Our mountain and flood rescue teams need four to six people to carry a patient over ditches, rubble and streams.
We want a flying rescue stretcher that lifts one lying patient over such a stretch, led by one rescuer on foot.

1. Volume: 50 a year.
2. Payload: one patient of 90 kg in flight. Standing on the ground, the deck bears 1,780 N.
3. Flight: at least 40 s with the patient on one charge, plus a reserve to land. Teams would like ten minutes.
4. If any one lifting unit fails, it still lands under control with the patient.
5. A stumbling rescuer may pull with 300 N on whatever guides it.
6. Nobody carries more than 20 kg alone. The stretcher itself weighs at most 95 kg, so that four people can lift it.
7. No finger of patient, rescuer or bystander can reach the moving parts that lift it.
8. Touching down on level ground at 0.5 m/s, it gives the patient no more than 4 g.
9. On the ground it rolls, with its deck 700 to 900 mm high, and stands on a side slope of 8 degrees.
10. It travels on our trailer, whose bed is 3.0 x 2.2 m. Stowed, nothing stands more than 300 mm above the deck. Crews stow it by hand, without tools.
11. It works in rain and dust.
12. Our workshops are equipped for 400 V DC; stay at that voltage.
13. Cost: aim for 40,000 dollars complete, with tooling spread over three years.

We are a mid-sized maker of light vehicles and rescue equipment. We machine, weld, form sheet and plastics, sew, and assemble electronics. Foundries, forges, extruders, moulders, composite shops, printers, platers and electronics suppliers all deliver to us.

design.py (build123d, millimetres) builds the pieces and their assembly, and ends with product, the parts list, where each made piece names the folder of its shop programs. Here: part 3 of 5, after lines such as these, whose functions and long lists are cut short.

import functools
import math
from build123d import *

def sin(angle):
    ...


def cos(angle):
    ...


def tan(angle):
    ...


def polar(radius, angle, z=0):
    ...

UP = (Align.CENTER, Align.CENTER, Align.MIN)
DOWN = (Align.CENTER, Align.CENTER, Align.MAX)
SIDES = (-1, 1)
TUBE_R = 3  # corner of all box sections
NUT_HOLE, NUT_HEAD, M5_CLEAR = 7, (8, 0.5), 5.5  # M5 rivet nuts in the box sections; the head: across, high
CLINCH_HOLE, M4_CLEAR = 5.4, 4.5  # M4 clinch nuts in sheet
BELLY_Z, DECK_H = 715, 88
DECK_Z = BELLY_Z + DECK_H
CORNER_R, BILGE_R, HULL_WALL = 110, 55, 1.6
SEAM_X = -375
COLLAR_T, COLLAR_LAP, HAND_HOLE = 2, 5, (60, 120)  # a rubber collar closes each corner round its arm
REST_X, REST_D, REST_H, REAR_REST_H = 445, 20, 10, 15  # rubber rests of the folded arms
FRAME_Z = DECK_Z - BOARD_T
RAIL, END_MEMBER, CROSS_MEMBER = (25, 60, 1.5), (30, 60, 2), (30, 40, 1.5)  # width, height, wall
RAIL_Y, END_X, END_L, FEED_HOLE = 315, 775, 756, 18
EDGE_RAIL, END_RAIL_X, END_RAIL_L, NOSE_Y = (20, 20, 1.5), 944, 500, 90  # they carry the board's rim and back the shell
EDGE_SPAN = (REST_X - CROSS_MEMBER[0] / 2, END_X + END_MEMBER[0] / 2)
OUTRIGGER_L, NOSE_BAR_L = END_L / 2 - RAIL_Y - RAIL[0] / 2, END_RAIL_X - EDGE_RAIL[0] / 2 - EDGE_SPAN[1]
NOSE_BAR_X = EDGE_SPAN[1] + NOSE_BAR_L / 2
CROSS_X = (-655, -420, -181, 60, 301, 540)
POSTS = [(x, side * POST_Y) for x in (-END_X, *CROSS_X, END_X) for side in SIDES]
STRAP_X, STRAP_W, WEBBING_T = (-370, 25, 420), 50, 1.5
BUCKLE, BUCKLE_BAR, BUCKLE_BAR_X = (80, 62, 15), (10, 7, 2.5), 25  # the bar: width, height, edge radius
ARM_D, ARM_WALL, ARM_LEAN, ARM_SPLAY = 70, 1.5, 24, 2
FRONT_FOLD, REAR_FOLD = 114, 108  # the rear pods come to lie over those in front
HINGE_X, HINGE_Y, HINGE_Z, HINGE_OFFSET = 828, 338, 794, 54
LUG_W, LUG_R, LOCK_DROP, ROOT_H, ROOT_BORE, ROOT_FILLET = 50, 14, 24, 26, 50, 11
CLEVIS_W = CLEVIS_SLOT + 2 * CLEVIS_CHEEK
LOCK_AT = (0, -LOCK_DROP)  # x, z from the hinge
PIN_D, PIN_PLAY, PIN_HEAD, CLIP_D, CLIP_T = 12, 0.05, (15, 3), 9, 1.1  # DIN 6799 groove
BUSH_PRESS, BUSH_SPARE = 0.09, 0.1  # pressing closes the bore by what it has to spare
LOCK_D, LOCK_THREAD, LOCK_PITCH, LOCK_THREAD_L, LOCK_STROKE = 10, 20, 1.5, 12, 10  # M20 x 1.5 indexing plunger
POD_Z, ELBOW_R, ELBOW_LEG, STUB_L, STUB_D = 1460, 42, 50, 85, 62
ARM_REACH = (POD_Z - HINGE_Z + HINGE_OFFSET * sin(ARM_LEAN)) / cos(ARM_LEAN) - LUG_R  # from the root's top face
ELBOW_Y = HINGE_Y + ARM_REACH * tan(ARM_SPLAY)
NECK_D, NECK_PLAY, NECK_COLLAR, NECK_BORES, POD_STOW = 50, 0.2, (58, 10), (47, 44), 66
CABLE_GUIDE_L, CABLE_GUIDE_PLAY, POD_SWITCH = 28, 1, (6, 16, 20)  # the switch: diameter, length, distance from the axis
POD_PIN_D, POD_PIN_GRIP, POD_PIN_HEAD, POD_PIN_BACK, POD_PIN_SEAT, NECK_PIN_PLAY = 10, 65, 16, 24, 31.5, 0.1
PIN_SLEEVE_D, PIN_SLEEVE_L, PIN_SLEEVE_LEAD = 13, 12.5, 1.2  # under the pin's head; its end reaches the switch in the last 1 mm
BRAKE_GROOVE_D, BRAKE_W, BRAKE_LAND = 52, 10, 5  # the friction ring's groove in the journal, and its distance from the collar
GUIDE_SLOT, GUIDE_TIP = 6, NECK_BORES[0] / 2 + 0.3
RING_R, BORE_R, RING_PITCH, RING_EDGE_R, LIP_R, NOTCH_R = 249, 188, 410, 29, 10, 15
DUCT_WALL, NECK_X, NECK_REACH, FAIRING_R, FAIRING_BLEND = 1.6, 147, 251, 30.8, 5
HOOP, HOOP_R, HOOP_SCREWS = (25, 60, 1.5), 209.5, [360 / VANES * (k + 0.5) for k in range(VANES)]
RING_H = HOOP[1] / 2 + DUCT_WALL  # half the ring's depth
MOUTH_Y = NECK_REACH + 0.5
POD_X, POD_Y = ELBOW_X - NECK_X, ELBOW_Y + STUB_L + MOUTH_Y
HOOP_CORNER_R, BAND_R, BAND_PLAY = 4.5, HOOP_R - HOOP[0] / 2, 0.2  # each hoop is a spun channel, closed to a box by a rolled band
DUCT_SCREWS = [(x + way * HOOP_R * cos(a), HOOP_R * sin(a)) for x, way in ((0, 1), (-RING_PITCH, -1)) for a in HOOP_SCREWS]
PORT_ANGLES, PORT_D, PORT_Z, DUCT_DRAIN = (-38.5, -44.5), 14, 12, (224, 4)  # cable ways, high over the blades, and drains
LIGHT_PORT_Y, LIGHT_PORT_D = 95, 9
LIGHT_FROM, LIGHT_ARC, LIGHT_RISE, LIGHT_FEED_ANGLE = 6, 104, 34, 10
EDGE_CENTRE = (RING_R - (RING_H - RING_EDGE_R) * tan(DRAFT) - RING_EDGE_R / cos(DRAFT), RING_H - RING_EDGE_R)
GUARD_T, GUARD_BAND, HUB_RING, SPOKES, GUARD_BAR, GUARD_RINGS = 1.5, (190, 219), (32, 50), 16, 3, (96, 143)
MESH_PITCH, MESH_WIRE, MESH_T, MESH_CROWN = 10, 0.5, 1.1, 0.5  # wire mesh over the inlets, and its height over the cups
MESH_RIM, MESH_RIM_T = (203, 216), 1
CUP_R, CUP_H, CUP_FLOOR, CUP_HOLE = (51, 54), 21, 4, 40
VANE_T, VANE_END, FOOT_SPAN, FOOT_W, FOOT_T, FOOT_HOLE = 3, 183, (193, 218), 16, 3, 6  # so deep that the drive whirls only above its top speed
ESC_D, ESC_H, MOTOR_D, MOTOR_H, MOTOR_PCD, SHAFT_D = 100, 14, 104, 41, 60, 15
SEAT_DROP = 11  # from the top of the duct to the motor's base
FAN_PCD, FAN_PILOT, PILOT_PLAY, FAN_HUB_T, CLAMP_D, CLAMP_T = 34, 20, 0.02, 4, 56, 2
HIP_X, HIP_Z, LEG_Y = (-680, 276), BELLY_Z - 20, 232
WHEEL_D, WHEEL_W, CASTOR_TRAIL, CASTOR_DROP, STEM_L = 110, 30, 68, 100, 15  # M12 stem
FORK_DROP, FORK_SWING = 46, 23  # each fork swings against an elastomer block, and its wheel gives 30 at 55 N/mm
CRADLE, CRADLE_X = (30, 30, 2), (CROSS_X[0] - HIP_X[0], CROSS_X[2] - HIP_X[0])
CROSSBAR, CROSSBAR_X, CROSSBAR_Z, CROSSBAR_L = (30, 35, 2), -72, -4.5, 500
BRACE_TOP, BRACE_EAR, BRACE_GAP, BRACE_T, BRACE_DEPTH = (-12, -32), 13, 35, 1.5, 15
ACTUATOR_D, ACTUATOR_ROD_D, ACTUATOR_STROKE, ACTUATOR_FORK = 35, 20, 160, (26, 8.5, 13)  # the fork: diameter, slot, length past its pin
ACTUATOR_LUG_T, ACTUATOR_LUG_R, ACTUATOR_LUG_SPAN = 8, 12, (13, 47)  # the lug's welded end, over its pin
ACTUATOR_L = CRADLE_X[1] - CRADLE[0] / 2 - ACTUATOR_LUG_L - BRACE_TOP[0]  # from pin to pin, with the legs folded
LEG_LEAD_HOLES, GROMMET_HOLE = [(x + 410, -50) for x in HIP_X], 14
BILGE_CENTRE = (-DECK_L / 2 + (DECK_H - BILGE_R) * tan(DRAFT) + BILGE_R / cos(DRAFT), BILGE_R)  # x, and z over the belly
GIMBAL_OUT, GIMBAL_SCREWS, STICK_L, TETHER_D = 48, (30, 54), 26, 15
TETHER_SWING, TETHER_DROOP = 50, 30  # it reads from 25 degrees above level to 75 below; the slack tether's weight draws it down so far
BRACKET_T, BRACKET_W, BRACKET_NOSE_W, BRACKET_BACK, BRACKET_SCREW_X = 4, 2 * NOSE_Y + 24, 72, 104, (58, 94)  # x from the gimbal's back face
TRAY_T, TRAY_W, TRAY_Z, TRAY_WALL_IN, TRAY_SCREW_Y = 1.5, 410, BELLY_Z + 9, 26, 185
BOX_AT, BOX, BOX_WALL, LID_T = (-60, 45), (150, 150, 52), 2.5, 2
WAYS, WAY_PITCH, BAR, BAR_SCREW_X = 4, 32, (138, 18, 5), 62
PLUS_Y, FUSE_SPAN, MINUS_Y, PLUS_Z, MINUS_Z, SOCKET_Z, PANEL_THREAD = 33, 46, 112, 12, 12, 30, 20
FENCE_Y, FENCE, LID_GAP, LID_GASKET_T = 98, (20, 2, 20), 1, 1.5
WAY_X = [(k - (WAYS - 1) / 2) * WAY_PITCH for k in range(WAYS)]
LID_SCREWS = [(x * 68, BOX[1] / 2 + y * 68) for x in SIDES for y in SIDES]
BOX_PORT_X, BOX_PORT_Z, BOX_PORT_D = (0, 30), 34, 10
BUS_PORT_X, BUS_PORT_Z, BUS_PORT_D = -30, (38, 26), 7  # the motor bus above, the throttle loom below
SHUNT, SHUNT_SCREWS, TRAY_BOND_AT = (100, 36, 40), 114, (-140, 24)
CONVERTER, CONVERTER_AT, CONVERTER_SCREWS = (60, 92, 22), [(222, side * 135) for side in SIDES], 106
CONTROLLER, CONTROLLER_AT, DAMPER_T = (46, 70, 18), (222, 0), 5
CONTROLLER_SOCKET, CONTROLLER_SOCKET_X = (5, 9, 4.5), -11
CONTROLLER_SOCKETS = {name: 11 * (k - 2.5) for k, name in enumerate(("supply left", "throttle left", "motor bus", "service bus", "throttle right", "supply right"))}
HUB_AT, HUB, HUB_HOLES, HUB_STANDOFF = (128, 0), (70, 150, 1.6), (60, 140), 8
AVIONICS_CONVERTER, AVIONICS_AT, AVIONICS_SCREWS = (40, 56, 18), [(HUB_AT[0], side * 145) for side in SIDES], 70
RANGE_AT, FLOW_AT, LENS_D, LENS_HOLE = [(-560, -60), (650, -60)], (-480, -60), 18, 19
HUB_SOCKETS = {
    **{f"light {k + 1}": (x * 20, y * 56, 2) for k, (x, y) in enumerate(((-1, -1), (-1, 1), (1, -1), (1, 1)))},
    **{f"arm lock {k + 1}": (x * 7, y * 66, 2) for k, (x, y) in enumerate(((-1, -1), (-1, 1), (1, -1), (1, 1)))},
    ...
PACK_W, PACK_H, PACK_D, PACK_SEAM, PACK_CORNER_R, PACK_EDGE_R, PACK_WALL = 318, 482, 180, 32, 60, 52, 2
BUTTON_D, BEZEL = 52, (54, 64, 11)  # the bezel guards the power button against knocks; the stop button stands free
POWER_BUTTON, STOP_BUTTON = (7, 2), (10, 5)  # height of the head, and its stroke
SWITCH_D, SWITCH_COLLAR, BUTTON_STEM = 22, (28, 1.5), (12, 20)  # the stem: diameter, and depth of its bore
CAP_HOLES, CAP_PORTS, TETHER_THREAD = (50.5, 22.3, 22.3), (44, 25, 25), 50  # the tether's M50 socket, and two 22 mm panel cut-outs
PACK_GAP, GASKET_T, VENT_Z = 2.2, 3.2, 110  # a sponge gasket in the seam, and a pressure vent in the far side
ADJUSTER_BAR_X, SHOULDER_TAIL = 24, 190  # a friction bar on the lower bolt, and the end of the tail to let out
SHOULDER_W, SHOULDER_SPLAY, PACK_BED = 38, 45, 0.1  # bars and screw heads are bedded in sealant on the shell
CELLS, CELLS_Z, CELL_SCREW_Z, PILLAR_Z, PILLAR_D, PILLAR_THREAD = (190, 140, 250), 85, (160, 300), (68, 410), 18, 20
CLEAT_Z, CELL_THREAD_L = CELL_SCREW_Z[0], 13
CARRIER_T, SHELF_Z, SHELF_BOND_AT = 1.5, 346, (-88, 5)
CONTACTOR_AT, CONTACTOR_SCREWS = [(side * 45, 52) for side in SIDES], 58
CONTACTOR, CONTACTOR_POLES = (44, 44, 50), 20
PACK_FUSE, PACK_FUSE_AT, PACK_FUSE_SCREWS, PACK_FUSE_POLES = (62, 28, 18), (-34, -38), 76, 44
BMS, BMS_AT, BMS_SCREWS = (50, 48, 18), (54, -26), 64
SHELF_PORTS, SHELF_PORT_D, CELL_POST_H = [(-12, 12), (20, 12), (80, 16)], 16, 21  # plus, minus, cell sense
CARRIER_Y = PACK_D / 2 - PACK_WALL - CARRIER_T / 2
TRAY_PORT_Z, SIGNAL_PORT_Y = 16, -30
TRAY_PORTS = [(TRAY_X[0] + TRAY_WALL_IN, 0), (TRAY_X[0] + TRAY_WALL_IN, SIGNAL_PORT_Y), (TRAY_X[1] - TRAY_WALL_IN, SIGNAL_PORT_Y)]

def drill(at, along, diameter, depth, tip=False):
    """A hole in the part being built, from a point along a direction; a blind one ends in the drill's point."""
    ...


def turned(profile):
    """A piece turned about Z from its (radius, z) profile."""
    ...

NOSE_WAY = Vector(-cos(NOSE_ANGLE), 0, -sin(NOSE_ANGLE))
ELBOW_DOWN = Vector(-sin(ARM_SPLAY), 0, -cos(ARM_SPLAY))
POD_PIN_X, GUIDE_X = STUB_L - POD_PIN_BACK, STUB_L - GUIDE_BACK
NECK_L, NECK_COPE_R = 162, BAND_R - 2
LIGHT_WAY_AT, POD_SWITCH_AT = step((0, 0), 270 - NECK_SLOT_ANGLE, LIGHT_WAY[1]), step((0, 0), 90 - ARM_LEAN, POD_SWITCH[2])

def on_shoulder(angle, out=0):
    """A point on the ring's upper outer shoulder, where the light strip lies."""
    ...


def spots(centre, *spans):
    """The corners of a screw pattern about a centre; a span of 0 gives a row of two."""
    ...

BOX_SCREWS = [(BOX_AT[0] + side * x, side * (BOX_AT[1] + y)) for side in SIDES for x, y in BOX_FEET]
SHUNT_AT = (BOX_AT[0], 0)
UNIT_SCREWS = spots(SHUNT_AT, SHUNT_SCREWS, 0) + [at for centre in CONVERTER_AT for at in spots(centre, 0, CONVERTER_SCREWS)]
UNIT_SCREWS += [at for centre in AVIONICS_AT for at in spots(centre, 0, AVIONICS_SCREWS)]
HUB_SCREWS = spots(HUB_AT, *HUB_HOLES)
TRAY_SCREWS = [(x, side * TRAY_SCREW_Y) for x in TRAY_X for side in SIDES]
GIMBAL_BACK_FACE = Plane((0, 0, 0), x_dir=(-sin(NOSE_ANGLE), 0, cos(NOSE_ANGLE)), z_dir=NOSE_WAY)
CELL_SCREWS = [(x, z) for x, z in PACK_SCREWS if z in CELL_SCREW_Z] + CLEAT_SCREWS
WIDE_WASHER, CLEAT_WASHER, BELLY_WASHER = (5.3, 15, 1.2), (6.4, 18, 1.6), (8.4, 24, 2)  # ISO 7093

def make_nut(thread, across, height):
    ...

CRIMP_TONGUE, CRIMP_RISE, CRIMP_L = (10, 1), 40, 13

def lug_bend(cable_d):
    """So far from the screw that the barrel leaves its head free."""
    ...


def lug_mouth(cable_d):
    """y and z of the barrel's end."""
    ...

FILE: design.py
def make_ring_lug(cable_d):
    """An angled M5 crimp lug with an insulated barrel, which rises toward +Y."""
    with BuildPart() as part:
        with BuildSketch():
            Circle(CRIMP_TONGUE[0] / 2)
            Rectangle(cable_d + 2, lug_bend(cable_d) + 0.5, align=(Align.CENTER, Align.MIN))
            Circle(5.3 / 2, mode=Mode.SUBTRACT)
        extrude(amount=CRIMP_TONGUE[1])
        with Locations(Plane((0, *lug_mouth(cable_d)), z_dir=(0, cos(CRIMP_RISE), sin(CRIMP_RISE)))):
            Cylinder(cable_d / 2 + 0.5, CRIMP_L, align=DOWN)
    return part.part


def make_strap_adjuster():
    """Origin on its bolt: a tab, and a frame with a friction bar."""
    wide, end = SHOULDER_W + 8, ADJUSTER_BAR_X + BUCKLE_BAR[0]
    with BuildPart() as part:
        with BuildSketch():
            Circle(10)
            with Locations((8, 0)):
                RectangleRounded(end - 8, wide, 2, align=(Align.MIN, Align.CENTER))
            with Locations((ADJUSTER_BAR_X - 8, 0)):
                Rectangle(end, SHOULDER_W + 0.4, align=(Align.MIN, Align.CENTER), mode=Mode.SUBTRACT)
            Circle(M5_CLEAR / 2, mode=Mode.SUBTRACT)
        extrude(amount=WEBBING_T / 2, both=True)
        with BuildSketch(Plane.XZ):
            with Locations((ADJUSTER_BAR_X + BUCKLE_BAR[0] / 2, 0)):
                RectangleRounded(*BUCKLE_BAR)
        extrude(amount=SHOULDER_W / 2 + 1, both=True)
    return part.part


def make_grommet(hole, wall, bore):
    r = hole / 2
    return turned([(bore / 2, -1.5), (r + 2, -1.5), (r + 2, 0), (r, 0), (r, wall), (r + 2, wall), (r + 2, wall + 1.5), (bore / 2, wall + 1.5)])


def make_tube_plug(outside, wall):
    r, rim = (outside - 2 * wall + BUSH_PRESS) / 2, outside / 2
    return turned([(0, 0), (r - 2, 0), (r - 2, -12), (r, -12), (r, 0), (rim, 0), (rim - 1, 3), (0, 3)])


def make_tube_cap():
    width, height, wall = CROSSBAR
    with BuildPart() as part:
        with BuildSketch():
            RectangleRounded(width, height, TUBE_R)
        extrude(amount=3, taper=15)
        with BuildSketch():
            RectangleRounded(width - 2 * wall, height - 2 * wall, TUBE_R - wall)
            Rectangle(width - 4 * wall, height - 4 * wall, mode=Mode.SUBTRACT)
        extrude(amount=-12)
    return part.part



STATOR_BASE, BELL_WALL, BELL_SKIRT, BELL_BOSS = (90, 7), 5, 9, (22, 30)
BEARINGS = ((32, 9, 0), (28, 7, 22))  # 6002 below and 6902 above: outside, width, height of the seat
MOTOR_BOLTS = [polar(MOTOR_PCD / 2, 45 + 90 * k) for k in range(4)]
FAN_BOLTS = [polar(FAN_PCD / 2, 60 * k) for k in range(6)]


def make_motor_stator():
    (lower, lower_w, _), (upper, _, upper_z) = BEARINGS
    top, recess, yoke = MOTOR_H - BELL_WALL - 1, BELL_BOSS[1] - 1, MOTOR_D / 2 - BELL_WALL - 8
    with BuildPart() as part:
        add(turned([(lower / 2, 0), (STATOR_BASE[0] / 2, 0), (STATOR_BASE[0] / 2, STATOR_BASE[1]), (yoke, STATOR_BASE[1]), (yoke, top), (BELL_BOSS[0] + 1, top),
                    (BELL_BOSS[0] + 1, recess), (upper / 2, recess), (upper / 2, upper_z), (12.5, upper_z), (12.5, lower_w), (lower / 2, lower_w)]))
        with BuildSketch(Plane.XY.offset(top)):
            with PolarLocations(yoke + 3, 12, 15):
                Rectangle(8, 15)  # wound teeth
        extrude(amount=BELL_SKIRT + 1 - top)
        for at in MOTOR_BOLTS:
            drill(at, (0, 0, 1), 6, 13)
    return part.part


def make_motor_bell():
    r, under, pilot, (boss, boss_z) = MOTOR_D / 2, MOTOR_H - BELL_WALL, (FAN_PILOT - PILOT_PLAY) / 2, BELL_BOSS
    with BuildPart() as part:
        add(turned([(0, 0.5), (SHAFT_D / 2, 0.5), (SHAFT_D / 2, boss_z), (boss, boss_z), (boss, under), (r - BELL_WALL, under), (r - BELL_WALL, BELL_SKIRT), (r, BELL_SKIRT),
                    (r, MOTOR_H - 1), (r - 1, MOTOR_H), (pilot, MOTOR_H), (pilot, MOTOR_H + 3.2), (pilot - 0.3, MOTOR_H + 3.5), (0, MOTOR_H + 3.5)]))
        for at in FAN_BOLTS:
            drill(at + (0, 0, MOTOR_H), (0, 0, -1), 5, MOTOR_H - boss_z)
        for k in range(6):
            drill(polar(35, 30 + 60 * k, MOTOR_H), (0, 0, -1), 12, BELL_WALL)
    return part.part


def make_speed_controller():
    """Potted in a round heat sink, on the motor's four screws; without its lead, which leaves along X.

    The lead is drawn down to the deck with bare crimp contacts, which only there are clicked into their M20 plug.
    """
    with BuildPart() as part:
        Cylinder(ESC_D / 2, ESC_H, align=UP)
        chamfer(part.edges().filter_by(GeomType.CIRCLE), 1)
        for at in MOTOR_BOLTS:
            drill(at, (0, 0, 1), 6.6, ESC_H)
    return part.part


def make_light_strip():
    """A domed strip with round ends on the ring's shoulder."""
    spot = on_shoulder(0, -4)
    with BuildPart() as part:
        with BuildSketch(Plane.XZ):
            with Locations((spot.X, spot.Z)):
                Circle(8)
        revolve(axis=Axis.Z, revolution_arc=LIGHT_ARC)
        fillet([face.edge() for face in part.faces().filter_by(GeomType.PLANE)], 7)
        with Locations((0, 0, EDGE_CENTRE[1])):
            Torus(EDGE_CENTRE[0], RING_EDGE_R, mode=Mode.SUBTRACT)
    return part.part


PLUNGER_L = 20


def make_plunger_body():
    """Origin on its seat, the pin toward -Z; a switch in the sleeve closes with the pin home."""
    with BuildPart() as part:
        add(turned([(LOCK_D / 2, -LOCK_THREAD_L), (LOCK_THREAD / 2, -LOCK_THREAD_L), (LOCK_THREAD / 2, PLUNGER_L), (LOCK_D / 2, PLUNGER_L)]))
        add(make_nut(LOCK_THREAD, 24, 6))
    return part.part


def make_plunger_pin():
    r, tip = (LOCK_D - PIN_PLAY) / 2, -LOCK_THREAD_L - LOCK_STROKE
    return turned([(0, tip), (r - 0.8, tip), (r, tip + 0.8), (r, PLUNGER_L), (8, PLUNGER_L), (8, PLUNGER_L + 7), (14, PLUNGER_L + 10), (14, PLUNGER_L + 14), (11, PLUNGER_L + 16), (0, PLUNGER_L + 16)])


POD_PIN_L = POD_PIN_GRIP + 7


def make_pod_pin():
    """Its balls lock beyond the stub's far wall until the button in its head is pressed; the balls are left out"""
    r, head = (POD_PIN_D - PIN_PLAY) / 2, POD_PIN_HEAD / 2
    return turned([(0, -POD_PIN_L), (r - 1, -POD_PIN_L), (r, 1 - POD_PIN_L), (r, 0), (head, 0), (head, 2), (head - 2, 4), (head, 7), (head, 8), (3, 8), (3, 10), (0, 10)])


def make_pod_switch():
    """Origin at the tip of its plunger, which the pod pin's sleeve presses in the flight hole alone."""
    r = POD_SWITCH[0] / 2
    return turned([(0, 0), (1, 0), (1.5, 1), (r, 1), (r, POD_SWITCH[1]), (0, POD_SWITCH[1])])


ACTUATOR_NOSE, ACTUATOR_TAIL = 24, 22  # from each pin to the case


def actuator_fork(profile):
    """Turned along Z, with a slot and a cross hole at the origin."""
    across, slot, _ = ACTUATOR_FORK
    with BuildPart() as part:
        add(turned(profile))
        Box(across, slot, 2 * ACTUATOR_NOSE - 8, mode=Mode.SUBTRACT)
        drill((0, -across / 2, 0), (0, 1, 0), PIN_D, across)
    return part.part


def make_actuator_case():
    """Origin on its rear pin; motor, gears and screw lie in line in the tube."""
    fork, r, bore, end = ACTUATOR_FORK[0] / 2, ACTUATOR_D / 2, ACTUATOR_ROD_D / 2 + 0.05, ACTUATOR_L - ACTUATOR_NOSE - 2
    floor = end - ACTUATOR_STROKE - 65
    return actuator_fork([(0, -ACTUATOR_FORK[2]), (fork, -ACTUATOR_FORK[2]), (fork, ACTUATOR_TAIL), (r, ACTUATOR_TAIL + 4), (r, end - 2), (r - 2, end), (bore, end), (bore, floor), (0, floor)])


def make_actuator_rod():
    fork, r, end = ACTUATOR_FORK[0] / 2, ACTUATOR_ROD_D / 2, ACTUATOR_NOSE + ACTUATOR_STROKE + 62
    return actuator_fork([(0, -ACTUATOR_FORK[2]), (fork, -ACTUATOR_FORK[2]), (fork, ACTUATOR_NOSE), (r, ACTUATOR_NOSE), (r, end), (0, end)])


CASTOR_HEAD, FORK_W, AXLE_D = (56, 22), 44, 10
AXLE_AT, FORK_PIVOT = (CASTOR_TRAIL, 0, -CASTOR_DROP), (0, 0, -FORK_DROP)
FORK_EAR_R, FORK_BRIDGE_X = 13, 52
CUSHION, CUSHION_AT = (36, 30, 20), (20, 0, -20)  # the elastomer block, and the middle of its seat in the head


def make_castor_stem():
    """Origin on the leg's end face; the wheel trails along X."""
    return turned([(0, -CASTOR_HEAD[1] + 4), (8, -CASTOR_HEAD[1] + 4), (8, -6), (15, -6), (15, 0), (6, 0), (6, STEM_L - 1), (5, STEM_L), (0, STEM_L)])


def cushion(grow=0, mode=Mode.ADD):
    """The elastomer block, or its seat, in the part being built."""
    with Locations(CUSHION_AT):
        Box(CUSHION[0], CUSHION[1] + grow, CUSHION[2] + grow, align=(Align.MIN, Align.CENTER, Align.CENTER), mode=mode)


def make_castor_head():
    """Swivels on the stem, with a lug for the fork and a seat for the cushion."""
    across, high = CASTOR_HEAD
    with BuildPart() as part:
        with Locations((0, 0, -6.2)):
            Cylinder(across / 2, high + 3, align=DOWN)
        fillet(part.edges().filter_by(GeomType.CIRCLE).group_by(Axis.Z)[-1], 5)
        with BuildSketch(Plane.XZ):
            with Locations((0, -FORK_DROP)):
                Circle(FORK_EAR_R)
                Rectangle(2 * FORK_EAR_R, FORK_DROP - high, align=(Align.CENTER, Align.MIN))
                Circle(AXLE_D / 2 + 0.05, mode=Mode.SUBTRACT)
        extrude(amount=WHEEL_W / 2 + 2.8, both=True)
        cushion(0.2, Mode.SUBTRACT)
        drill((0, 0, 0), (0, 0, -1), 16.2, high - 3.8)
    return part.part


def make_castor_cushion():
    """Bonded into its seats in head and fork."""
    with BuildPart() as part:
        cushion()
    return part.part


def make_castor_fork():
    """A hooded trailing fork with the brake pedal standing out over the wheel."""
    with BuildPart() as part:
        with BuildSketch(Plane.XZ):
            with BuildLine():
                eye, ear = CenterArc((CASTOR_TRAIL, -CASTOR_DROP), 16, 230, 135), CenterArc((0, -FORK_DROP), FORK_EAR_R, 70, 160)
                Polyline(eye @ 1, (102, -44), (142, -42), (142, -28), (85, -15), (62, -7), (FORK_BRIDGE_X, -7), (FORK_BRIDGE_X, -34), (32, 1 - FORK_DROP), ear @ 0)
                Line(ear @ 1, eye @ 0)
            make_face()
        extrude(amount=FORK_W / 2, both=True)
        with Locations((FORK_BRIDGE_X, 0, 0)):
            Box(2 * FORK_BRIDGE_X, WHEEL_W + 6, 2 * CASTOR_DROP, align=(Align.MAX, Align.CENTER, Align.MAX), mode=Mode.SUBTRACT)
        with Locations(Pos(AXLE_AT) * Rot(90, 0, 0)):
            Cylinder(WHEEL_D / 2 + 3, WHEEL_W + 6, mode=Mode.SUBTRACT)
        with Locations(*[Pos(at) * Rot(90, 0, 0) for at in (AXLE_AT, FORK_PIVOT)]):
            Cylinder(AXLE_D / 2, FORK_W + 6)
        cushion(0.2, Mode.SUBTRACT)
    return part.part


def make_wheel():
    r, half = WHEEL_D / 2, WHEEL_W / 2
    hub = [(AXLE_D / 2 + 0.05, half + 2.8), (14, half + 2.8), (16, half - 6), (r - 16, half - 6), (r - 14, half), (r, half)]
    with BuildPart() as part:
        with BuildSketch(Plane.XZ) as section:
            Polygon(*[(x, -z) for x, z in hub], *hub[::-1], align=None)
            fillet(section.vertices().group_by(Axis.X)[-1], 9)
        revolve(axis=Axis.Z)
    return part.part


def make_buckle():
    """Tongue and catch, latched; a strap is threaded round the friction bar of each."""
    with BuildPart() as part:
        Box(*BUCKLE)
        fillet(part.edges(), 4)
        with Locations(*[(side * (BUCKLE_BAR_X - 4 + 15), 0) for side in SIDES]):
            Box(30, STRAP_W + 0.4, 2 * BUCKLE[2], mode=Mode.SUBTRACT)
        with BuildSketch(Plane.XZ):
            with Locations(*[(side * (BUCKLE_BAR_X + BUCKLE_BAR[0] / 2), 0) for side in SIDES]):
                RectangleRounded(*BUCKLE_BAR)
        extrude(amount=STRAP_W / 2 + 1, both=True)
    return part.part


BALL_R, GIMBAL_RING_R, GIMBAL_R, STICK_R, GLAND_L = 17, 19, 21.5, 9.5, 26
GIMBAL_MOUTH = (GIMBAL_RING_R + 0.1) * cos(TETHER_SWING + math.degrees(math.asin(STICK_R / (GIMBAL_RING_R + 0.1)))) - 0.05


def make_gimbal_housing():
    """Origin in its back face. The unbroken tether runs along Z, gripped by a gland on the load cell; the mouth stops the stick."""
    bore, top = TETHER_D / 2, GIMBAL_OUT + GIMBAL_MOUTH
    with BuildPart() as part:
        with BuildSketch():
            RectangleRounded(2 * GIMBAL_R + 2, GIMBAL_SCREWS[1] + 10, 5)
            with GridLocations(*GIMBAL_SCREWS, 2, 2):
                Circle(4 / 2, mode=Mode.SUBTRACT)
            Circle(bore, mode=Mode.SUBTRACT)
        extrude(amount=6)
        add(turned([(bore, 0), (GIMBAL_R, 0), (GIMBAL_R, top - 1), (GIMBAL_R - 1, top), (bore + 6, top), (bore + 6, GLAND_L + 6), (bore, GLAND_L)]))
        with Locations((0, 0, GIMBAL_OUT)):
            Sphere(GIMBAL_RING_R + 0.1, mode=Mode.SUBTRACT)
    return part.part


def make_gimbal_ring():
    with BuildPart() as part:
        Sphere(GIMBAL_RING_R)
        Sphere(BALL_R + 0.1, mode=Mode.SUBTRACT)
        Box(40, 40, 5, mode=Mode.INTERSECT)
    return part.part


def make_gimbal_stick():
    """A hollow ball whose nose follows the tether; it is open behind, where the tether bends."""
    bore = TETHER_D / 2 + 0.5
    with BuildPart() as part:
        Sphere(BALL_R)
        Cylinder(STICK_R, STICK_L, align=UP)
        add(turned([(0, -BALL_R), (BALL_R, -BALL_R), (BALL_R, -4), (BALL_R - 2, -4), (bore, 13), (bore, STICK_L), (0, STICK_L)]), mode=Mode.SUBTRACT)
    return part.part


EAR_T = 3


def eared_case(size, span, along_x=True, posts=()):
    """A potted case with two screw ears, and terminal posts on its top."""
    ears = (span + 12, 16) if along_x else (16, span + 12)
    with BuildPart() as part:
        with BuildSketch():
            RectangleRounded(size[0], size[1], 4)
        extrude(amount=size[2])
        with BuildSketch():
            RectangleRounded(*ears, 3)
            with Locations(*spots((0, 0), span * along_x, span * (not along_x))):
                Circle(M4_CLEAR / 2, mode=Mode.SUBTRACT)
        extrude(amount=EAR_T)
        for x in posts:
            with Locations((x, 0, size[2])):
                Cylinder(6, POLE_H, align=UP)
    return part.part


POLE_H, SENSOR, SOCKET_H = 2, (34, 26, 14), 9.8
PLUG_OUT, PLUG_IN, FUSE_TAB = 24, 10, 1
PLUG_HEAD, TETHER_THREAD_L, STEM_IN = (60, 13), 10, 42
OUTLET = (Vector(0, 10, 8.5), Vector(0.55, 0.8, 0.25).normalized(), 22)  # the tether plug's boot: root, direction, length


def make_power_module():
    return eared_case(SHUNT, SHUNT_SCREWS)


def make_converter():
    return eared_case(CONVERTER, CONVERTER_SCREWS, along_x=False)


def make_avionics_converter():
    return eared_case(AVIONICS_CONVERTER, AVIONICS_SCREWS, along_x=False)


def make_contactor():
    return eared_case(CONTACTOR, CONTACTOR_SCREWS, posts=[side * CONTACTOR_POLES / 2 for side in SIDES])


def make_pack_fuse():
    return eared_case(PACK_FUSE, PACK_FUSE_SCREWS, posts=[side * PACK_FUSE_POLES / 2 for side in SIDES])


def make_battery_manager():
    return eared_case(BMS, BMS_SCREWS)


def make_case(length, width, height):
    with BuildPart() as part:
        with BuildSketch():
            RectangleRounded(length, width, 3)
        extrude(amount=height)
    return part.part


def make_flight_controller():
    """With a latched plug in each of the sockets on its top."""
    with BuildPart() as part:
        add(make_case(*CONTROLLER))
        with Locations(*[(CONTROLLER_SOCKET_X, y, CONTROLLER[2]) for y in CONTROLLER_SOCKETS.values()]):
            Box(*CONTROLLER_SOCKET, align=UP)
    return part.part


def make_down_sensor():
    with BuildPart() as part:
        add(make_case(*SENSOR))
        Cylinder(LENS_D / 2, HULL_WALL, align=DOWN)
    return part.part


def make_hub_socket(poles):
    """JST XA, 2.5 pitch, with its keyed plug latched in."""
    with BuildPart() as part:
        Box(6.4, 2.5 * poles + 2.5, 7.6, align=UP)
        Box(4.1, 2.5 * poles + 0.8, SOCKET_H, align=UP)
    return part.part


def make_panel_plug():
    """M20 panel socket with its locking plug in; origin on the panel."""
    r = PANEL_THREAD / 2
    return turned([(0, -PLUG_IN), (r, -PLUG_IN), (r, 0), (r + 3, 0), (r + 3, 3), (r, 3), (r, PLUG_OUT - 8), (6, PLUG_OUT), (0, PLUG_OUT)])


def make_branch_fuse():
    with BuildPart() as part:
        with BuildSketch():
            SlotCenterToCenter(FUSE_SPAN, 12, rotation=90)
            with Locations(*spots((0, 0), 0, FUSE_SPAN)):
                Circle(5.5 / 2, mode=Mode.SUBTRACT)
        extrude(amount=FUSE_TAB)
        Cylinder(7, FUSE_SPAN - BAR[1] - 2, rotation=(90, 0, 0))
    return part.part


def make_cell_module():
    """Stands on z = 0; six blind M6 in the back of its case, and three posts that reach through the shelf."""
    with BuildPart() as part:
        Box(*CELLS, align=UP)
        fillet(part.edges().filter_by(Axis.Z), 5)
        with Locations(*[(x, y - CELLS_Y, CELLS[2]) for x, y in SHELF_PORTS]):
            Cylinder(6, CELL_POST_H, align=UP)
        for at in CELL_THREADS:
            drill(at, (0, -1, 0), 6, CELL_THREAD_L)
    return part.part


CELLS_Y = CARRIER_Y - CARRIER_T / 2 - CELLS[1] / 2
CELL_THREADS = [Vector(x, CELLS[1] / 2, z - CELLS_Z) for x, z in CELL_SCREWS]


def make_pack_gasket():
    """Its web is squeezed by a third between the shells' rims, and its inner band keeps them in line."""
    with BuildPart() as part:
        for inset, wide, high in ((0.1, PACK_WALL + 1, GASKET_T), (PACK_WALL + 0.3, 3, 12)):
            with BuildSketch():
                for by, mode in ((inset, Mode.ADD), (inset + wide, Mode.SUBTRACT)):
                    RectangleRounded(PACK_W - 2 * by, PACK_H - 2 * by, PACK_CORNER_R - by, mode=mode)
            extrude(amount=high / 2, both=True)
    return part.part


def make_vent():
    r = PANEL_THREAD / 2
    return turned([(0, -8), (r, -8), (r, 0), (r + 2, 0), (r + 2, 4), (r, 6), (0, 6)])


def domed_head(across, high, stem):
    """Origin on the cap's face."""
    with BuildPart() as part:
        with BuildSketch(Plane.XZ):
            with BuildLine():
                dome = ThreePointArc((across / 2 - 4, high - 3), (across / 4, high - 1), (0, high))
                Polyline(dome @ 1, (0, -STEM_IN), (stem / 2, -STEM_IN), (stem / 2, 0), (across / 2, 0), (across / 2, high - 7), dome @ 0)
            make_face()
        revolve(axis=Axis.Z)
    return part.part


def make_switch():
    """The fixed part of a 22 mm push button; origin on the cap's face."""
    r, (collar, high), bore = SWITCH_D / 2, SWITCH_COLLAR, BUTTON_STEM[0] / 2 + 0.05
    return turned([(0, -STEM_IN), (r, -STEM_IN), (r, 0), (collar / 2, 0), (collar / 2, high), (bore, high), (bore, -BUTTON_STEM[1]), (0, -BUTTON_STEM[1])])


def button(high, stroke):
    """A mushroom head that stands its stroke clear of the switch's collar."""
    r, stem, under = BUTTON_D / 2, BUTTON_STEM[0] / 2, SWITCH_COLLAR[1] + stroke
    with BuildPart() as part:
        with BuildSketch(Plane.XZ):
            with BuildLine():
                dome = TangentArc((0, under + high), (r - 1, under + high - 4), tangent=(1, 0))
                Polyline(dome @ 0, (0, stroke - BUTTON_STEM[1]), (stem, stroke - BUTTON_STEM[1]), (stem, under), (r, under), (r, under + high - 5), dome @ 1)
            make_face()
        revolve(axis=Axis.Z)
    return part.part


def make_power_button():
    return button(*POWER_BUTTON)


def make_stop_button():
    """Stands proud for a palm, and is turned free by its fluted rim."""
    with BuildPart() as part:
        add(button(*STOP_BUTTON))
        with PolarLocations(BUTTON_D / 2 + 2.5, 12):
            Cylinder(4, 2 * sum(STOP_BUTTON), align=UP, mode=Mode.SUBTRACT)
    return part.part


def make_tether_plug():
    with BuildPart() as part:
        add(domed_head(*PLUG_HEAD, TETHER_THREAD - 10))
        Cylinder(TETHER_THREAD / 2, TETHER_THREAD_L, align=DOWN)
        with Locations(Plane(OUTLET[0], z_dir=OUTLET[1])):
            Cylinder(TETHER_D / 2 + 1, OUTLET[2], align=UP)
    return part.part


# ---------------------------------------------------------------- layout: where each copy goes, and in what order

PLACES, BODIES = {}, {"deck": []}
JOINS, JOINTS, STOPS, LOOPS, DRIVES, BENDS, CABLES = [], [], [], [], [], [], []
HERE, OVER, ALONG_X, ALONG_Y = Location(), Rot(180, 0, 0), Rot(0, 90, 0), Rot(-90, 0, 0)
CORNERS = {"front left": (-1, -1), "front right": (-1, 1), "rear left": (1, -1), "rear right": (1, 1)}  # the tether leads


def point(frame, *at):
    return [round(v, 3) for v in (frame * Pos(*at)).position]


def heading(frame, way):
    return [round(v, 5) for v in (Rot(frame.orientation) * Pos(way)).position]


def facing(at, way):
    return Plane(at, z_dir=way).location


class Group:
    """A sub-assembly. Places are given in its frame; each copy comes from the way given in its own."""

    def __init__(self, name, body="deck", frame=HERE):
        self.name, self.body, self.frame, self.steps = name, body, frame, []

    def copy(self, piece, place, body=None):
        PLACES.setdefault(piece, []).append(self.frame * place)
        name = f"{piece}-{len(PLACES[piece])}"
        BODIES.setdefault(body or self.body, []).append(name)
        return name

    def step(self, names, way, travel):
        self.steps.append({"put": names, "from": way, "travel": travel} if self.steps else {"put": names})

    def put(self, piece, *places, way=(0, 0, 1), travel=60, body=None, join=()):
        """join: how, and the copies that each new one is joined to."""
        names, ways = [self.copy(piece, place, body) for place in places], [heading(self.frame * place, way) for place in places]
        for direction in dict.fromkeys(map(tuple, ways)):
            self.step([name for name, own in zip(names, ways) if tuple(own) == direction], list(direction), travel)
        JOINS.extend([name, other, join[0]] for name in names for other in join[1:])
        return names if len(names) > 1 else names[0]

    def unit(self, place, *parts, way=(0, 0, 1), travel=60):
        """A bought unit that moves; parts: piece, body, place in the unit."""
        names = [self.copy(piece, place * own, body) for piece, body, own in parts]
        self.step(names, heading(self.frame * place, way), travel)
        return names

    def in_place(self, how, piece, place):
        name = self.copy(piece, place)
        self.steps.append({"put": [name], "in_place": how})
        return name

    def take(self, group, way, travel):
        self.steps.append({"group": group.name, "steps": group.steps})
        self.steps.append({"put": [f"@{group.name}"], "from": heading(self.frame, way), "travel": travel})


def joint(name, kind, on, frame, axis, span=None, **words):
    """Moves the body of its own name."""
    JOINTS.append({"name": name, "type": kind, "on": on, "moves": name, "at": point(frame, 0, 0, 0), "axis": heading(frame, axis), **({"range": span} if span else {}), **words})


def stop(name, at, *between):
    STOPS.append({"joint": name, "at": at, "between": list(between)})


def plunger(group, name, place):
    """An indexing plunger; its own spring keeps the pin home."""
    parts = group.unit(place, ("Plunger", None, HERE), ("Plunger pin", name, HERE), travel=30)
    joint(name, "slide", group.body, group.frame * place, (0, 0, 1), [0, LOCK_STROKE], holds_by=parts)
    return parts[1]


def pinned(group, piece, place, grip, body=None):
    """A headed pin along the place's Z, and its E-clip."""
    group.put(piece, place * Pos(0, 0, grip / 2), travel=grip + 20, body=body)
    group.put("Clip", place * Pos(0, 0, -grip / 2 - 0.15 - CLIP_T) * Rot(0, 0, -90), way=(-1, 0, 0), travel=20, body=body)


def weld_frame(craft):
    across = Rot(0, 0, 90)
    front = craft.put("End member", Pos(-END_X, 0, FRAME_Z - END_MEMBER[1] / 2) * across)
    rails = craft.put("Frame rail", *[Pos(0, side * RAIL_Y, FRAME_Z - RAIL[1] / 2) for side in SIDES], travel=80, join=("weld", front))
    rear = craft.put("End member", Pos(END_X, 0, FRAME_Z - END_MEMBER[1] / 2) * across, travel=80, join=("weld", *rails))
    cross = craft.put("Cross member", *[Pos(x, 0, FRAME_Z - CROSS_MEMBER[1] / 2) * across for x in CROSS_X], join=("weld", *rails))
    members = dict(zip((-END_X, *CROSS_X, END_X), (front, *cross, rear)))
    posts = craft.put("Frame post", *[Pos(x, y, BELLY_Z) for x, y in POSTS], travel=100)
    JOINS.extend([post, members[x], "weld"] for post, (x, _) in zip(posts, POSTS))
    clevises = {name: craft.put("Clevis", hinge_frame(*signs), way=(1, 0, 0), join=("weld", members[signs[0] * END_X])) for name, signs in CORNERS.items()}
    noses, edge_z = {}, FRAME_Z - EDGE_RAIL[1] / 2
    for sx in SIDES:
        noses[sx] = craft.put("Nose bar", *[end_frame(-sx) * Pos(-NOSE_BAR_X, -sx * side * NOSE_Y, FRAME_Z - RAIL[1] / 2) for side in SIDES], travel=80, join=("weld", members[sx * END_X]))
        craft.put("End rail", Pos(sx * END_RAIL_X, 0, edge_z) * across, join=("weld", *noses[sx]))
        for side, rail in zip(SIDES, rails):
            outrigger = craft.put("Outrigger", Pos(sx * REST_X, side * (END_L - OUTRIGGER_L) / 2, FRAME_Z - CROSS_MEMBER[1] / 2) * across, join=("weld", rail))
            craft.put("Edge rail", Pos(sx * sum(EDGE_SPAN) / 2, side * (END_L + EDGE_RAIL[0]) / 2, edge_z), join=("weld", outrigger, members[sx * END_X]))
    for side, rail, nose in zip(SIDES, rails, noses[-1]):
        craft.put("Anchor post", *[Pos(x, side * RAIL_Y, FRAME_Z) for x in STRAP_X], travel=80, join=("weld", rail))
        craft.put("Small rivet nut", *[Pos(BILGE_CENTRE[0] + x, side * NOSE_Y, FRAME_Z - RAIL[1]) * OVER for x in BRACKET_SCREW_X], join=("crimp", nose))
    for x, y in TRAY_SCREWS:
        craft.put("Small rivet nut", Pos(x, y, FRAME_Z - CROSS_MEMBER[1]) * OVER, join=("crimp", members[x]))
    return clevises


TRAY_FRAME = Pos(0, 0, TRAY_Z)
BOX_FRAMES = {side: Pos(BOX_AT[0], side * BOX_AT[1]) * Rot(0, 0, 90 - 90 * side) for side in SIDES}
HUB_FRAME = Pos(*HUB_AT, HUB_STANDOFF - TRAY_T)
PLUS_TOP, MINUS_TOP = PLUS_Z + BAR[2], MINUS_Z + BAR[2]
SOCKET_NAMES = {2: "Two-pole socket", 3: "Three-pole socket", 4: "Four-pole socket", 5: "Five-pole socket", 6: "Six-pole socket"}


def build_fuse_box(side):
    box = Group(f"fuse box {side:+}", frame=TRAY_FRAME * BOX_FRAMES[side])
    case = box.put("Fuse box", HERE)
    box.put("Insert", *[Pos(x, PLUS_Y + FUSE_SPAN, PLUS_TOP) for x in WAY_X], join=("press", case))
    sockets = [Pos(x, BOX[1], SOCKET_Z) * ALONG_Y for x in WAY_X]
    box.put("Panel plug", *sockets)
    box.put("Panel nut", *[place * Pos(0, 0, -BOX_WALL) * OVER for place in sockets], travel=15)
    box.put("Busbar", Pos(0, PLUS_Y, PLUS_Z), Pos(0, MINUS_Y, MINUS_Z))
    box.put("Box screw", *[Pos(way * BAR_SCREW_X, y, z) for y, z in ((PLUS_Y, PLUS_TOP), (MINUS_Y, MINUS_TOP)) for way in SIDES])
    box.put("Branch fuse", *[Pos(x, PLUS_Y + FUSE_SPAN / 2, PLUS_TOP) for x in WAY_X])
    ways = [Pos(x, y, z) for x in WAY_X for y, z in ((PLUS_Y + FUSE_SPAN, PLUS_TOP + FUSE_TAB), (MINUS_Y, MINUS_TOP))]
    feeds = [Pos(0, y, z) * Rot(0, 0, 180) for y, z in ((PLUS_Y, PLUS_TOP), (MINUS_Y, MINUS_TOP))]
    box.put("Ring lug", *ways)
    box.put("Feed lug", *feeds)
    box.put("Terminal screw", *[Pos(x, PLUS_Y, PLUS_TOP + FUSE_TAB) for x in WAY_X], *[lug * Pos(0, 0, CRIMP_TONGUE[1]) for lug in ways + feeds])
    box.put("Box grommet", *[Pos(x, 0, BOX_PORT_Z) * ALONG_Y for x in BOX_PORT_X], way=(0, 0, -1), travel=15)
    box.put("Bus grommet", *[Pos(BUS_PORT_X, 0, z) * ALONG_Y for z in BUS_PORT_Z], way=(0, 0, -1), travel=15)
    box.put("Lid gasket", Pos(0, 0, BOX[2] - LID_GAP), join=("glue", case))
    box.put("Fuse lid", Pos(0, 0, BOX[2]))
    box.put("Box screw", *[Pos(x, y, BOX[2] + LID_T) for x, y in LID_SCREWS])
    return box

def build_tray():
    tray, hub = Group("tray", frame=TRAY_FRAME), Group("hub", frame=TRAY_FRAME * HUB_FRAME)
    plate = tray.put("Tray", HERE)
    tray.put("Standoff", *[Pos(x, y, -TRAY_T) for x, y in HUB_SCREWS], way=(0, 0, -1), join=("press", plate))
    tray.put("Clinch nut", *[Pos(x, y, -TRAY_T) * OVER for x, y in (*BOX_SCREWS, *UNIT_SCREWS, TRAY_BOND_AT)], join=("press", plate))
    tray.put("Bond screw", Pos(TRAY_BOND_AT))
    tray.put("Tray grommet", *[Pos(x, y, TRAY_PORT_Z) * ALONG_X * Pos(0, 0, -TRAY_T / 2) for x, y in TRAY_PORTS], travel=15)
    board = hub.put("Hub board", HERE)
    for poles, piece in SOCKET_NAMES.items():
        hub.put(piece, *[Pos(x, y, HUB[2]) for x, y, own in HUB_SOCKETS.values() if own == poles], join=("solder", board))
    tray.take(hub, (0, 0, 1), 60)
    tray.put("Board screw", *[Pos(x, y, HUB_FRAME.position.Z + HUB[2]) for x, y in HUB_SCREWS])
    for side in SIDES:
        tray.take(build_fuse_box(side), (0, 0, 1), 80)
    tray.put("Power module", Pos(SHUNT_AT))
    tray.put("Converter", *[Pos(at) for at in CONVERTER_AT])
    tray.put("Avionics converter", *[Pos(at) for at in AVIONICS_AT])
    tray.put("Unit screw", *[Pos(x, y, EAR_T) for x, y in BOX_SCREWS + UNIT_SCREWS], travel=80)
    damper = tray.put("Damper", Pos(CONTROLLER_AT), join=("glue", plate))
    tray.put("Flight controller", Pos(*CONTROLLER_AT, DAMPER_T), join=("glue", damper))
    return tray


BRACKET_FRAME = Pos(BILGE_CENTRE[0], 0, BELLY_Z + BILGE_CENTRE[1])
GIMBAL_FRAME = BRACKET_FRAME * GIMBAL_BACK_FACE.location


STICK_PLACE = Pos(0, 0, GIMBAL_OUT) * Rot(0, -TETHER_DROOP, 0)


def build_tether_sensor():
    sensor, back = Group("tether sensor", frame=BRACKET_FRAME), GIMBAL_BACK_FACE.location
    swings = {"tether pitch": [TETHER_DROOP - TETHER_SWING, TETHER_DROOP + TETHER_SWING], "tether yaw": [-TETHER_SWING, TETHER_SWING]}
    bracket = sensor.put("Sensor bracket", HERE)
    sensor.put("Bracket sleeve", back * OVER, join=("glue", bracket))
    housing, ring, stick = sensor.unit(back, ("Gimbal housing", None, HERE), ("Gimbal ring", "tether pitch", STICK_PLACE), ("Gimbal stick", "tether yaw", STICK_PLACE))
    sensor.put("Gimbal screw", *[back * Pos(x, y, -BRACKET_T) * OVER for x, y in spots((0, 0), *GIMBAL_SCREWS)], travel=20)
    joint("tether pitch", "hinge", "deck", GIMBAL_FRAME * STICK_PLACE, (0, 1, 0), swings["tether pitch"], holds_by=[housing, ring])
    joint("tether yaw", "hinge", "tether pitch", GIMBAL_FRAME * STICK_PLACE, (1, 0, 0), swings["tether yaw"], after={"tether pitch": TETHER_DROOP}, holds_by=[ring, stick])
    for name, swing in swings.items():
        for end in swing:
            stop(name, end, stick, housing)
    return sensor


def end_frame(sx):
    """X points outward at either end of the deck."""
    return Rot(0, 0, 90 - 90 * sx)


def hinge_frame(sx, sy):
    return end_frame(sx) * Pos(HINGE_X, sx * sy * HINGE_Y, HINGE_Z)


def root_frame(sx, sy):
    return hinge_frame(sx, sy) * Rot(0, ARM_LEAN, 0)


def elbow_frame(sx, sy):
    return root_frame(sx, sy) * Pos(HINGE_OFFSET, sx * sy * (ELBOW_Y - HINGE_Y), LUG_R + ARM_REACH) * Rot(0, 0, 90 * sx * sy)


def pod_frame(sx, sy):
    return end_frame(sx) * Pos(POD_X, sx * sy * POD_Y, POD_Z)


SEAT_Z = RING_H - SEAT_DROP
RINGS = {"outer": 0, "inner": -RING_PITCH}
ROTOR_RATED, ROTOR_PEAK, ROTOR_RPM = 10, 13, 12400  # 16.9 of the motor's 17 kW at the peak, from a stack of 93 x 25
ACTUATOR_RATED, ACTUATOR_PEAK, ACTUATOR_SPEED = 750, 1000, 20  # a pair of legs takes about 450 N at the end of its fold


def build_drive(corner, pod, ring, turn):
    """Built upside down on its spider, and lowered into the duct."""
    drive = Group(f"{corner} {ring} drive", pod.body, pod.frame * Pos(RINGS[ring], 0, SEAT_Z) * OVER)
    rotor, controller, fan_seat = f"{corner} {ring} rotor", OVER * Pos(0, 0, CUP_FLOOR), Pos(0, 0, MOTOR_H)
    spider = drive.put("Spider", OVER)
    drive.put("Speed controller", controller)
    bearings = [(name, None, Pos(0, 0, seat[2])) for name, seat in zip(("Lower motor bearing", "Upper motor bearing"), BEARINGS)]
    stator, bell, *_ = drive.unit(HERE, ("Motor stator", None, HERE), ("Motor bell", rotor, HERE), *bearings)
    drive.put("Motor screw", *[controller * Pos(at + (0, 0, ESC_H)) for at in MOTOR_BOLTS])
    drive.put("Cup sleeve", controller * Pos(ESC_D / 2, 0, ESC_H / 2) * ALONG_X, travel=30, join=("glue", spider))
    drive.put("Ccw fan" if turn > 0 else "Cw fan", fan_seat, body=rotor)
    drive.put("Fan clamp", fan_seat * Pos(0, 0, FAN_HUB_T), body=rotor)
    drive.put("Fan screw", *[fan_seat * Pos(at + (0, 0, FAN_HUB_T + CLAMP_T)) for at in FAN_BOLTS], body=rotor)
    joint(rotor, "hinge", pod.body, drive.frame, (0, 0, turn))
    DRIVES.append({"joint": rotor, "by": [stator, bell], "rated": ROTOR_RATED, "peak": ROTOR_PEAK, "speed": 6 * ROTOR_RPM})
    return drive


def build_pod(corner, sx, sy):
    hand = sx * sy
    pod, own = Group(f"{corner} pod", f"{corner} pod", pod_frame(sx, sy)), "Right" if hand > 0 else "Left"
    outer = pod.put(f"{own} outer hoop", HERE)
    outer_band = pod.put(f"{own} outer band", HERE, travel=80, join=("weld", outer))
    inner_ring = Group(f"{corner} inner ring", pod.body, pod.frame * Pos(-RING_PITCH, 0) * Rot(0, 0, 180))
    inner = inner_ring.put("Inner hoop", HERE, join=("weld", outer))
    inner_ring.put("Inner band", HERE, travel=80, join=("weld", inner))
    pod.take(inner_ring, (-1, 0, 0), 60)
    neck_copy = pod.put(f"{own} neck", Pos(NECK_X, -hand * MOUTH_Y), way=(0, -hand, 0), travel=NECK_L + 20, join=("weld", outer, outer_band))
    for hoop_copy, places in ((outer, DUCT_SCREWS[: len(HOOP_SCREWS)]), (inner, DUCT_SCREWS[len(HOOP_SCREWS) :])):
        pod.put("Spacer nut", *[Pos(at) * face * Pos(0, 0, HOOP[1] / 2) for face in (HERE, OVER) for at in places], join=("crimp", hoop_copy))
    pin = Vector(NECK_X, -hand * (MOUTH_Y + POD_PIN_BACK), 0)
    guide = pod.put("Cable guide", Pos(pin), way=(0, -hand, 0), join=("glue", neck_copy))
    pod.put("Pod switch", facing(pin + (POD_SWITCH_AT[0], -hand * PIN_SLEEVE_D / 2, POD_SWITCH_AT[1]), (0, -hand, 0)), travel=30, join=("glue", guide))
    brake = pod.in_place("opened", "Friction ring", Pos(NECK_X, -hand * (MOUTH_Y + BRAKE_LAND + BRAKE_W / 2)) * ALONG_Y)
    JOINS.append([brake, neck_copy, "clamp"])
    pod.put("Waist sleeve", facing((-BAND_R, 0, PORT_Z), (-1, 0, 0)), way=(0, 0, -1))
    pod.put("Neck grommet", facing((NECK_X + NECK_BORES[1] / 2, hand * (LIGHT_PORT_Y - MOUTH_Y), 0), (1, 0, 0)), travel=20)
    top = pod.put(f"{own} duct shell", HERE, travel=80)
    pod.put(f"{own} lower shell", OVER, travel=80)
    for ring, turn in zip(RINGS, (sx, -sx)):  # each fan turns against its neighbour, and against the one diagonally opposite
        pod.take(build_drive(corner, pod, ring, turn), (0, 0, 1), 80)
    inlet = Group(f"{corner} inlet guard", pod.body, pod.frame * Pos(0, 0, RING_H + FOOT_T))
    mesh = inlet.put("Inlet mesh", HERE)
    inlet.put("Inlet rim", Pos(0, 0, MESH_T), join=("glue", mesh))
    pod.take(inlet, (0, 0, 1), 60)
    pod.put("Spider screw", *[Pos(x, y, RING_H + FOOT_T + MESH_T + MESH_RIM_T) for x, y in DUCT_SCREWS])
    pod.put("Outlet guard", Pos(0, 0, -RING_H) * OVER)
    pod.put("Guard screw", *[Pos(x, y, -RING_H - GUARD_T) * OVER for x, y in DUCT_SCREWS])
    pod.put("Light strip", Rot(0, 0, LIGHT_FROM if hand > 0 else -LIGHT_FROM - LIGHT_ARC), join=("glue", top))
    return pod, neck_copy


REAR_TILT = 90 + ARM_LEAN - REAR_FOLD  # of the folded rear arm, which meets the outer edge of its rest
REAR_REST_X = HINGE_X - (DECK_Z + REAR_REST_H - HINGE_Z - (HINGE_OFFSET - ARM_D / 2) / cos(REAR_TILT)) / tan(REAR_TILT) - 0.42 * REST_D
ARM_ENDS = {-1: ("Arm root", FRONT_FOLD, "Arm rest", REST_X), 1: ("Rear arm root", REAR_FOLD, "Rear arm rest", REAR_REST_X)}


def fit_arm(craft, corner, sx, sy, clevis):
    hand, name, root_at, elbow_at = sx * sy, f"{corner} arm", root_frame(sx, sy), elbow_frame(sx, sy)
    arm, tube_at = Group(name, name), root_at * Pos(HINGE_OFFSET, 0, LUG_R) * Rot(-hand * ARM_SPLAY, 0, 0) * Rot(0, 0, 90 * hand)
    piece, fold, rest_piece, rest_x = ARM_ENDS[sx]
    root = arm.put(piece, root_at)
    tube = arm.put("Arm tube", tube_at, join=("weld", root))
    elbow = arm.put("Elbow", elbow_at, way=-ELBOW_DOWN, join=("weld", tube))
    arm.put("Hinge bush", *[root_at * Rot(90 * side, 0, 0) * Pos(0, 0, LUG_W / 2) for side in SIDES], join=("press", root))
    arm.put("Root sleeve", root_at * Pos(HINGE_OFFSET, 0, LUG_R) * OVER, join=("glue", root))
    pod, neck_copy = build_pod(corner, sx, sy)
    arm.take(pod, heading(elbow_at, (1, 0, 0)), 80)
    dog, _ = arm.put("Guide screw", *[elbow_at * face * Pos(GUIDE_X, 0, GUIDE_TIP) for face in (HERE, OVER)], travel=20)
    pin_at = elbow_at * Pos(POD_PIN_X, 0, POD_PIN_SEAT)
    sleeved = Group(f"{corner} pod pin", f"{corner} pod pin", pin_at)
    pin = sleeved.put("Pod pin", HERE)
    sleeved.put("Pin sleeve", HERE, way=(0, 0, -1), travel=POD_PIN_L, join=("glue", pin))
    arm.take(sleeved, heading(pin_at, (0, 0, 1)), POD_PIN_L + 10)
    collar_at = hinge_frame(sx, sy) * Pos(0, 0, DECK_Z - HINGE_Z) * (HERE if hand > 0 else Pos(0, 0, COLLAR_T) * OVER)
    craft.put("Arm collar", collar_at, way=(0, 0, hand), join=("glue", "Deck board-1"))
    craft.take(arm, heading(root_at, (0, 0, 1)), 120)
    pinned(craft, "Hinge pin", hinge_frame(sx, sy) * Rot(90 * hand, 0, 0), CLEVIS_W)
    lock = plunger(craft, f"{corner} arm lock", lock_frame(sx, sy))
    rest_y = HINGE_Y + (HINGE_X - rest_x - LUG_R) * tan(ARM_SPLAY)
    rest = craft.put(rest_piece, Pos(sx * rest_x, sy * rest_y, DECK_Z) * OVER, way=(0, 0, -1), travel=30, join=("glue", "Deck board-1"))

    joint(name, "hinge", "deck", root_at, (0, -1, 0), [0, fold], after={f"{corner} arm lock": LOCK_STROKE}, holds_by=[lock, root])
    stop(name, 0, root, clevis)
    stop(name, fold, tube, rest)
    joint(f"{corner} pod pin", "slide", name, pin_at, (0, 0, 1), [0, POD_PIN_L + 5], comes_out=True)
    joint(pod.body, "hinge", name, pod.frame * Pos(NECK_X, -hand * MOUTH_Y), (0, -1, 0), [0, POD_STOW], after={f"{corner} pod pin": POD_PIN_L + 5}, holds_by=[pin, neck_copy])
    for end in (0, POD_STOW):
        stop(pod.body, end, neck_copy, dog)


def lock_frame(sx, sy):
    return hinge_frame(sx, sy) * Pos(LOCK_AT[0], 0, LOCK_AT[1]) * Rot(90 * sx * sy, 0, 0) * Pos(0, 0, CLEVIS_W / 2)


CRADLE_POSTS = [hip + x for hip in HIP_X for x in CRADLE_X]


def fit_hull(craft):
    """Each shell comes straight off the feet of the posts; the end cover then comes off the gimbal, and goes on along the tether."""
    drop, along_stick = Vector(0, 0, -HULL_WALL - 0.5), Vector(heading(GIMBAL_FRAME * STICK_PLACE, (0, 0, 1)))
    for piece, head, path in (("End cover", True, [drop, drop + NOSE_WAY * 8, along_stick * 200]), ("Belly shell", False, [Vector(0, 0, -200)])):
        shell, own = Group(piece.lower(), frame=Pos(0, 0, BELLY_Z)), lambda spots: [Pos(x, y) for x, y in spots if (x < SEAM_X) == head]
        skin = shell.put(piece, HERE)
        shell.put("Range sensor", *[place * Pos(0, 0, HULL_WALL) for place in own(RANGE_AT)], travel=100, join=("glue", skin))
        if head:
            shell.put("Flow camera", Pos(*FLOW_AT, HULL_WALL), travel=100, join=("glue", skin))
        else:
            shell.put("Lead grommet", *own(LEG_LEAD_HOLES), way=(0, 0, -1))
        craft.steps += [{"group": shell.name, "steps": shell.steps}, {"put": [f"@{shell.name}"], "path": [point(HERE, *at) for at in path]}]
    seats = [Pos(x, y, BELLY_Z) * OVER for x, y in POSTS if x not in CRADLE_POSTS]
    craft.put("Belly washer", *seats)
    craft.put("Belly screw", *[place * Pos(0, 0, BELLY_WASHER[2]) for place in seats])


ACTUATOR_PINS = [Pos(BRACE_TOP[0] + x, 0, BRACE_TOP[1]) for x in (0, ACTUATOR_L)]  # on the crossbar, on the cradle
LUG_UPRIGHT = Pos(0, ACTUATOR_LUG_T / 2) * Rot(90, 0, 0)
CRADLE_TOP = BELLY_Z - HIP_Z - BELLY_WASHER[2]  # wide washers spread the posts' feet over most of the bars' width
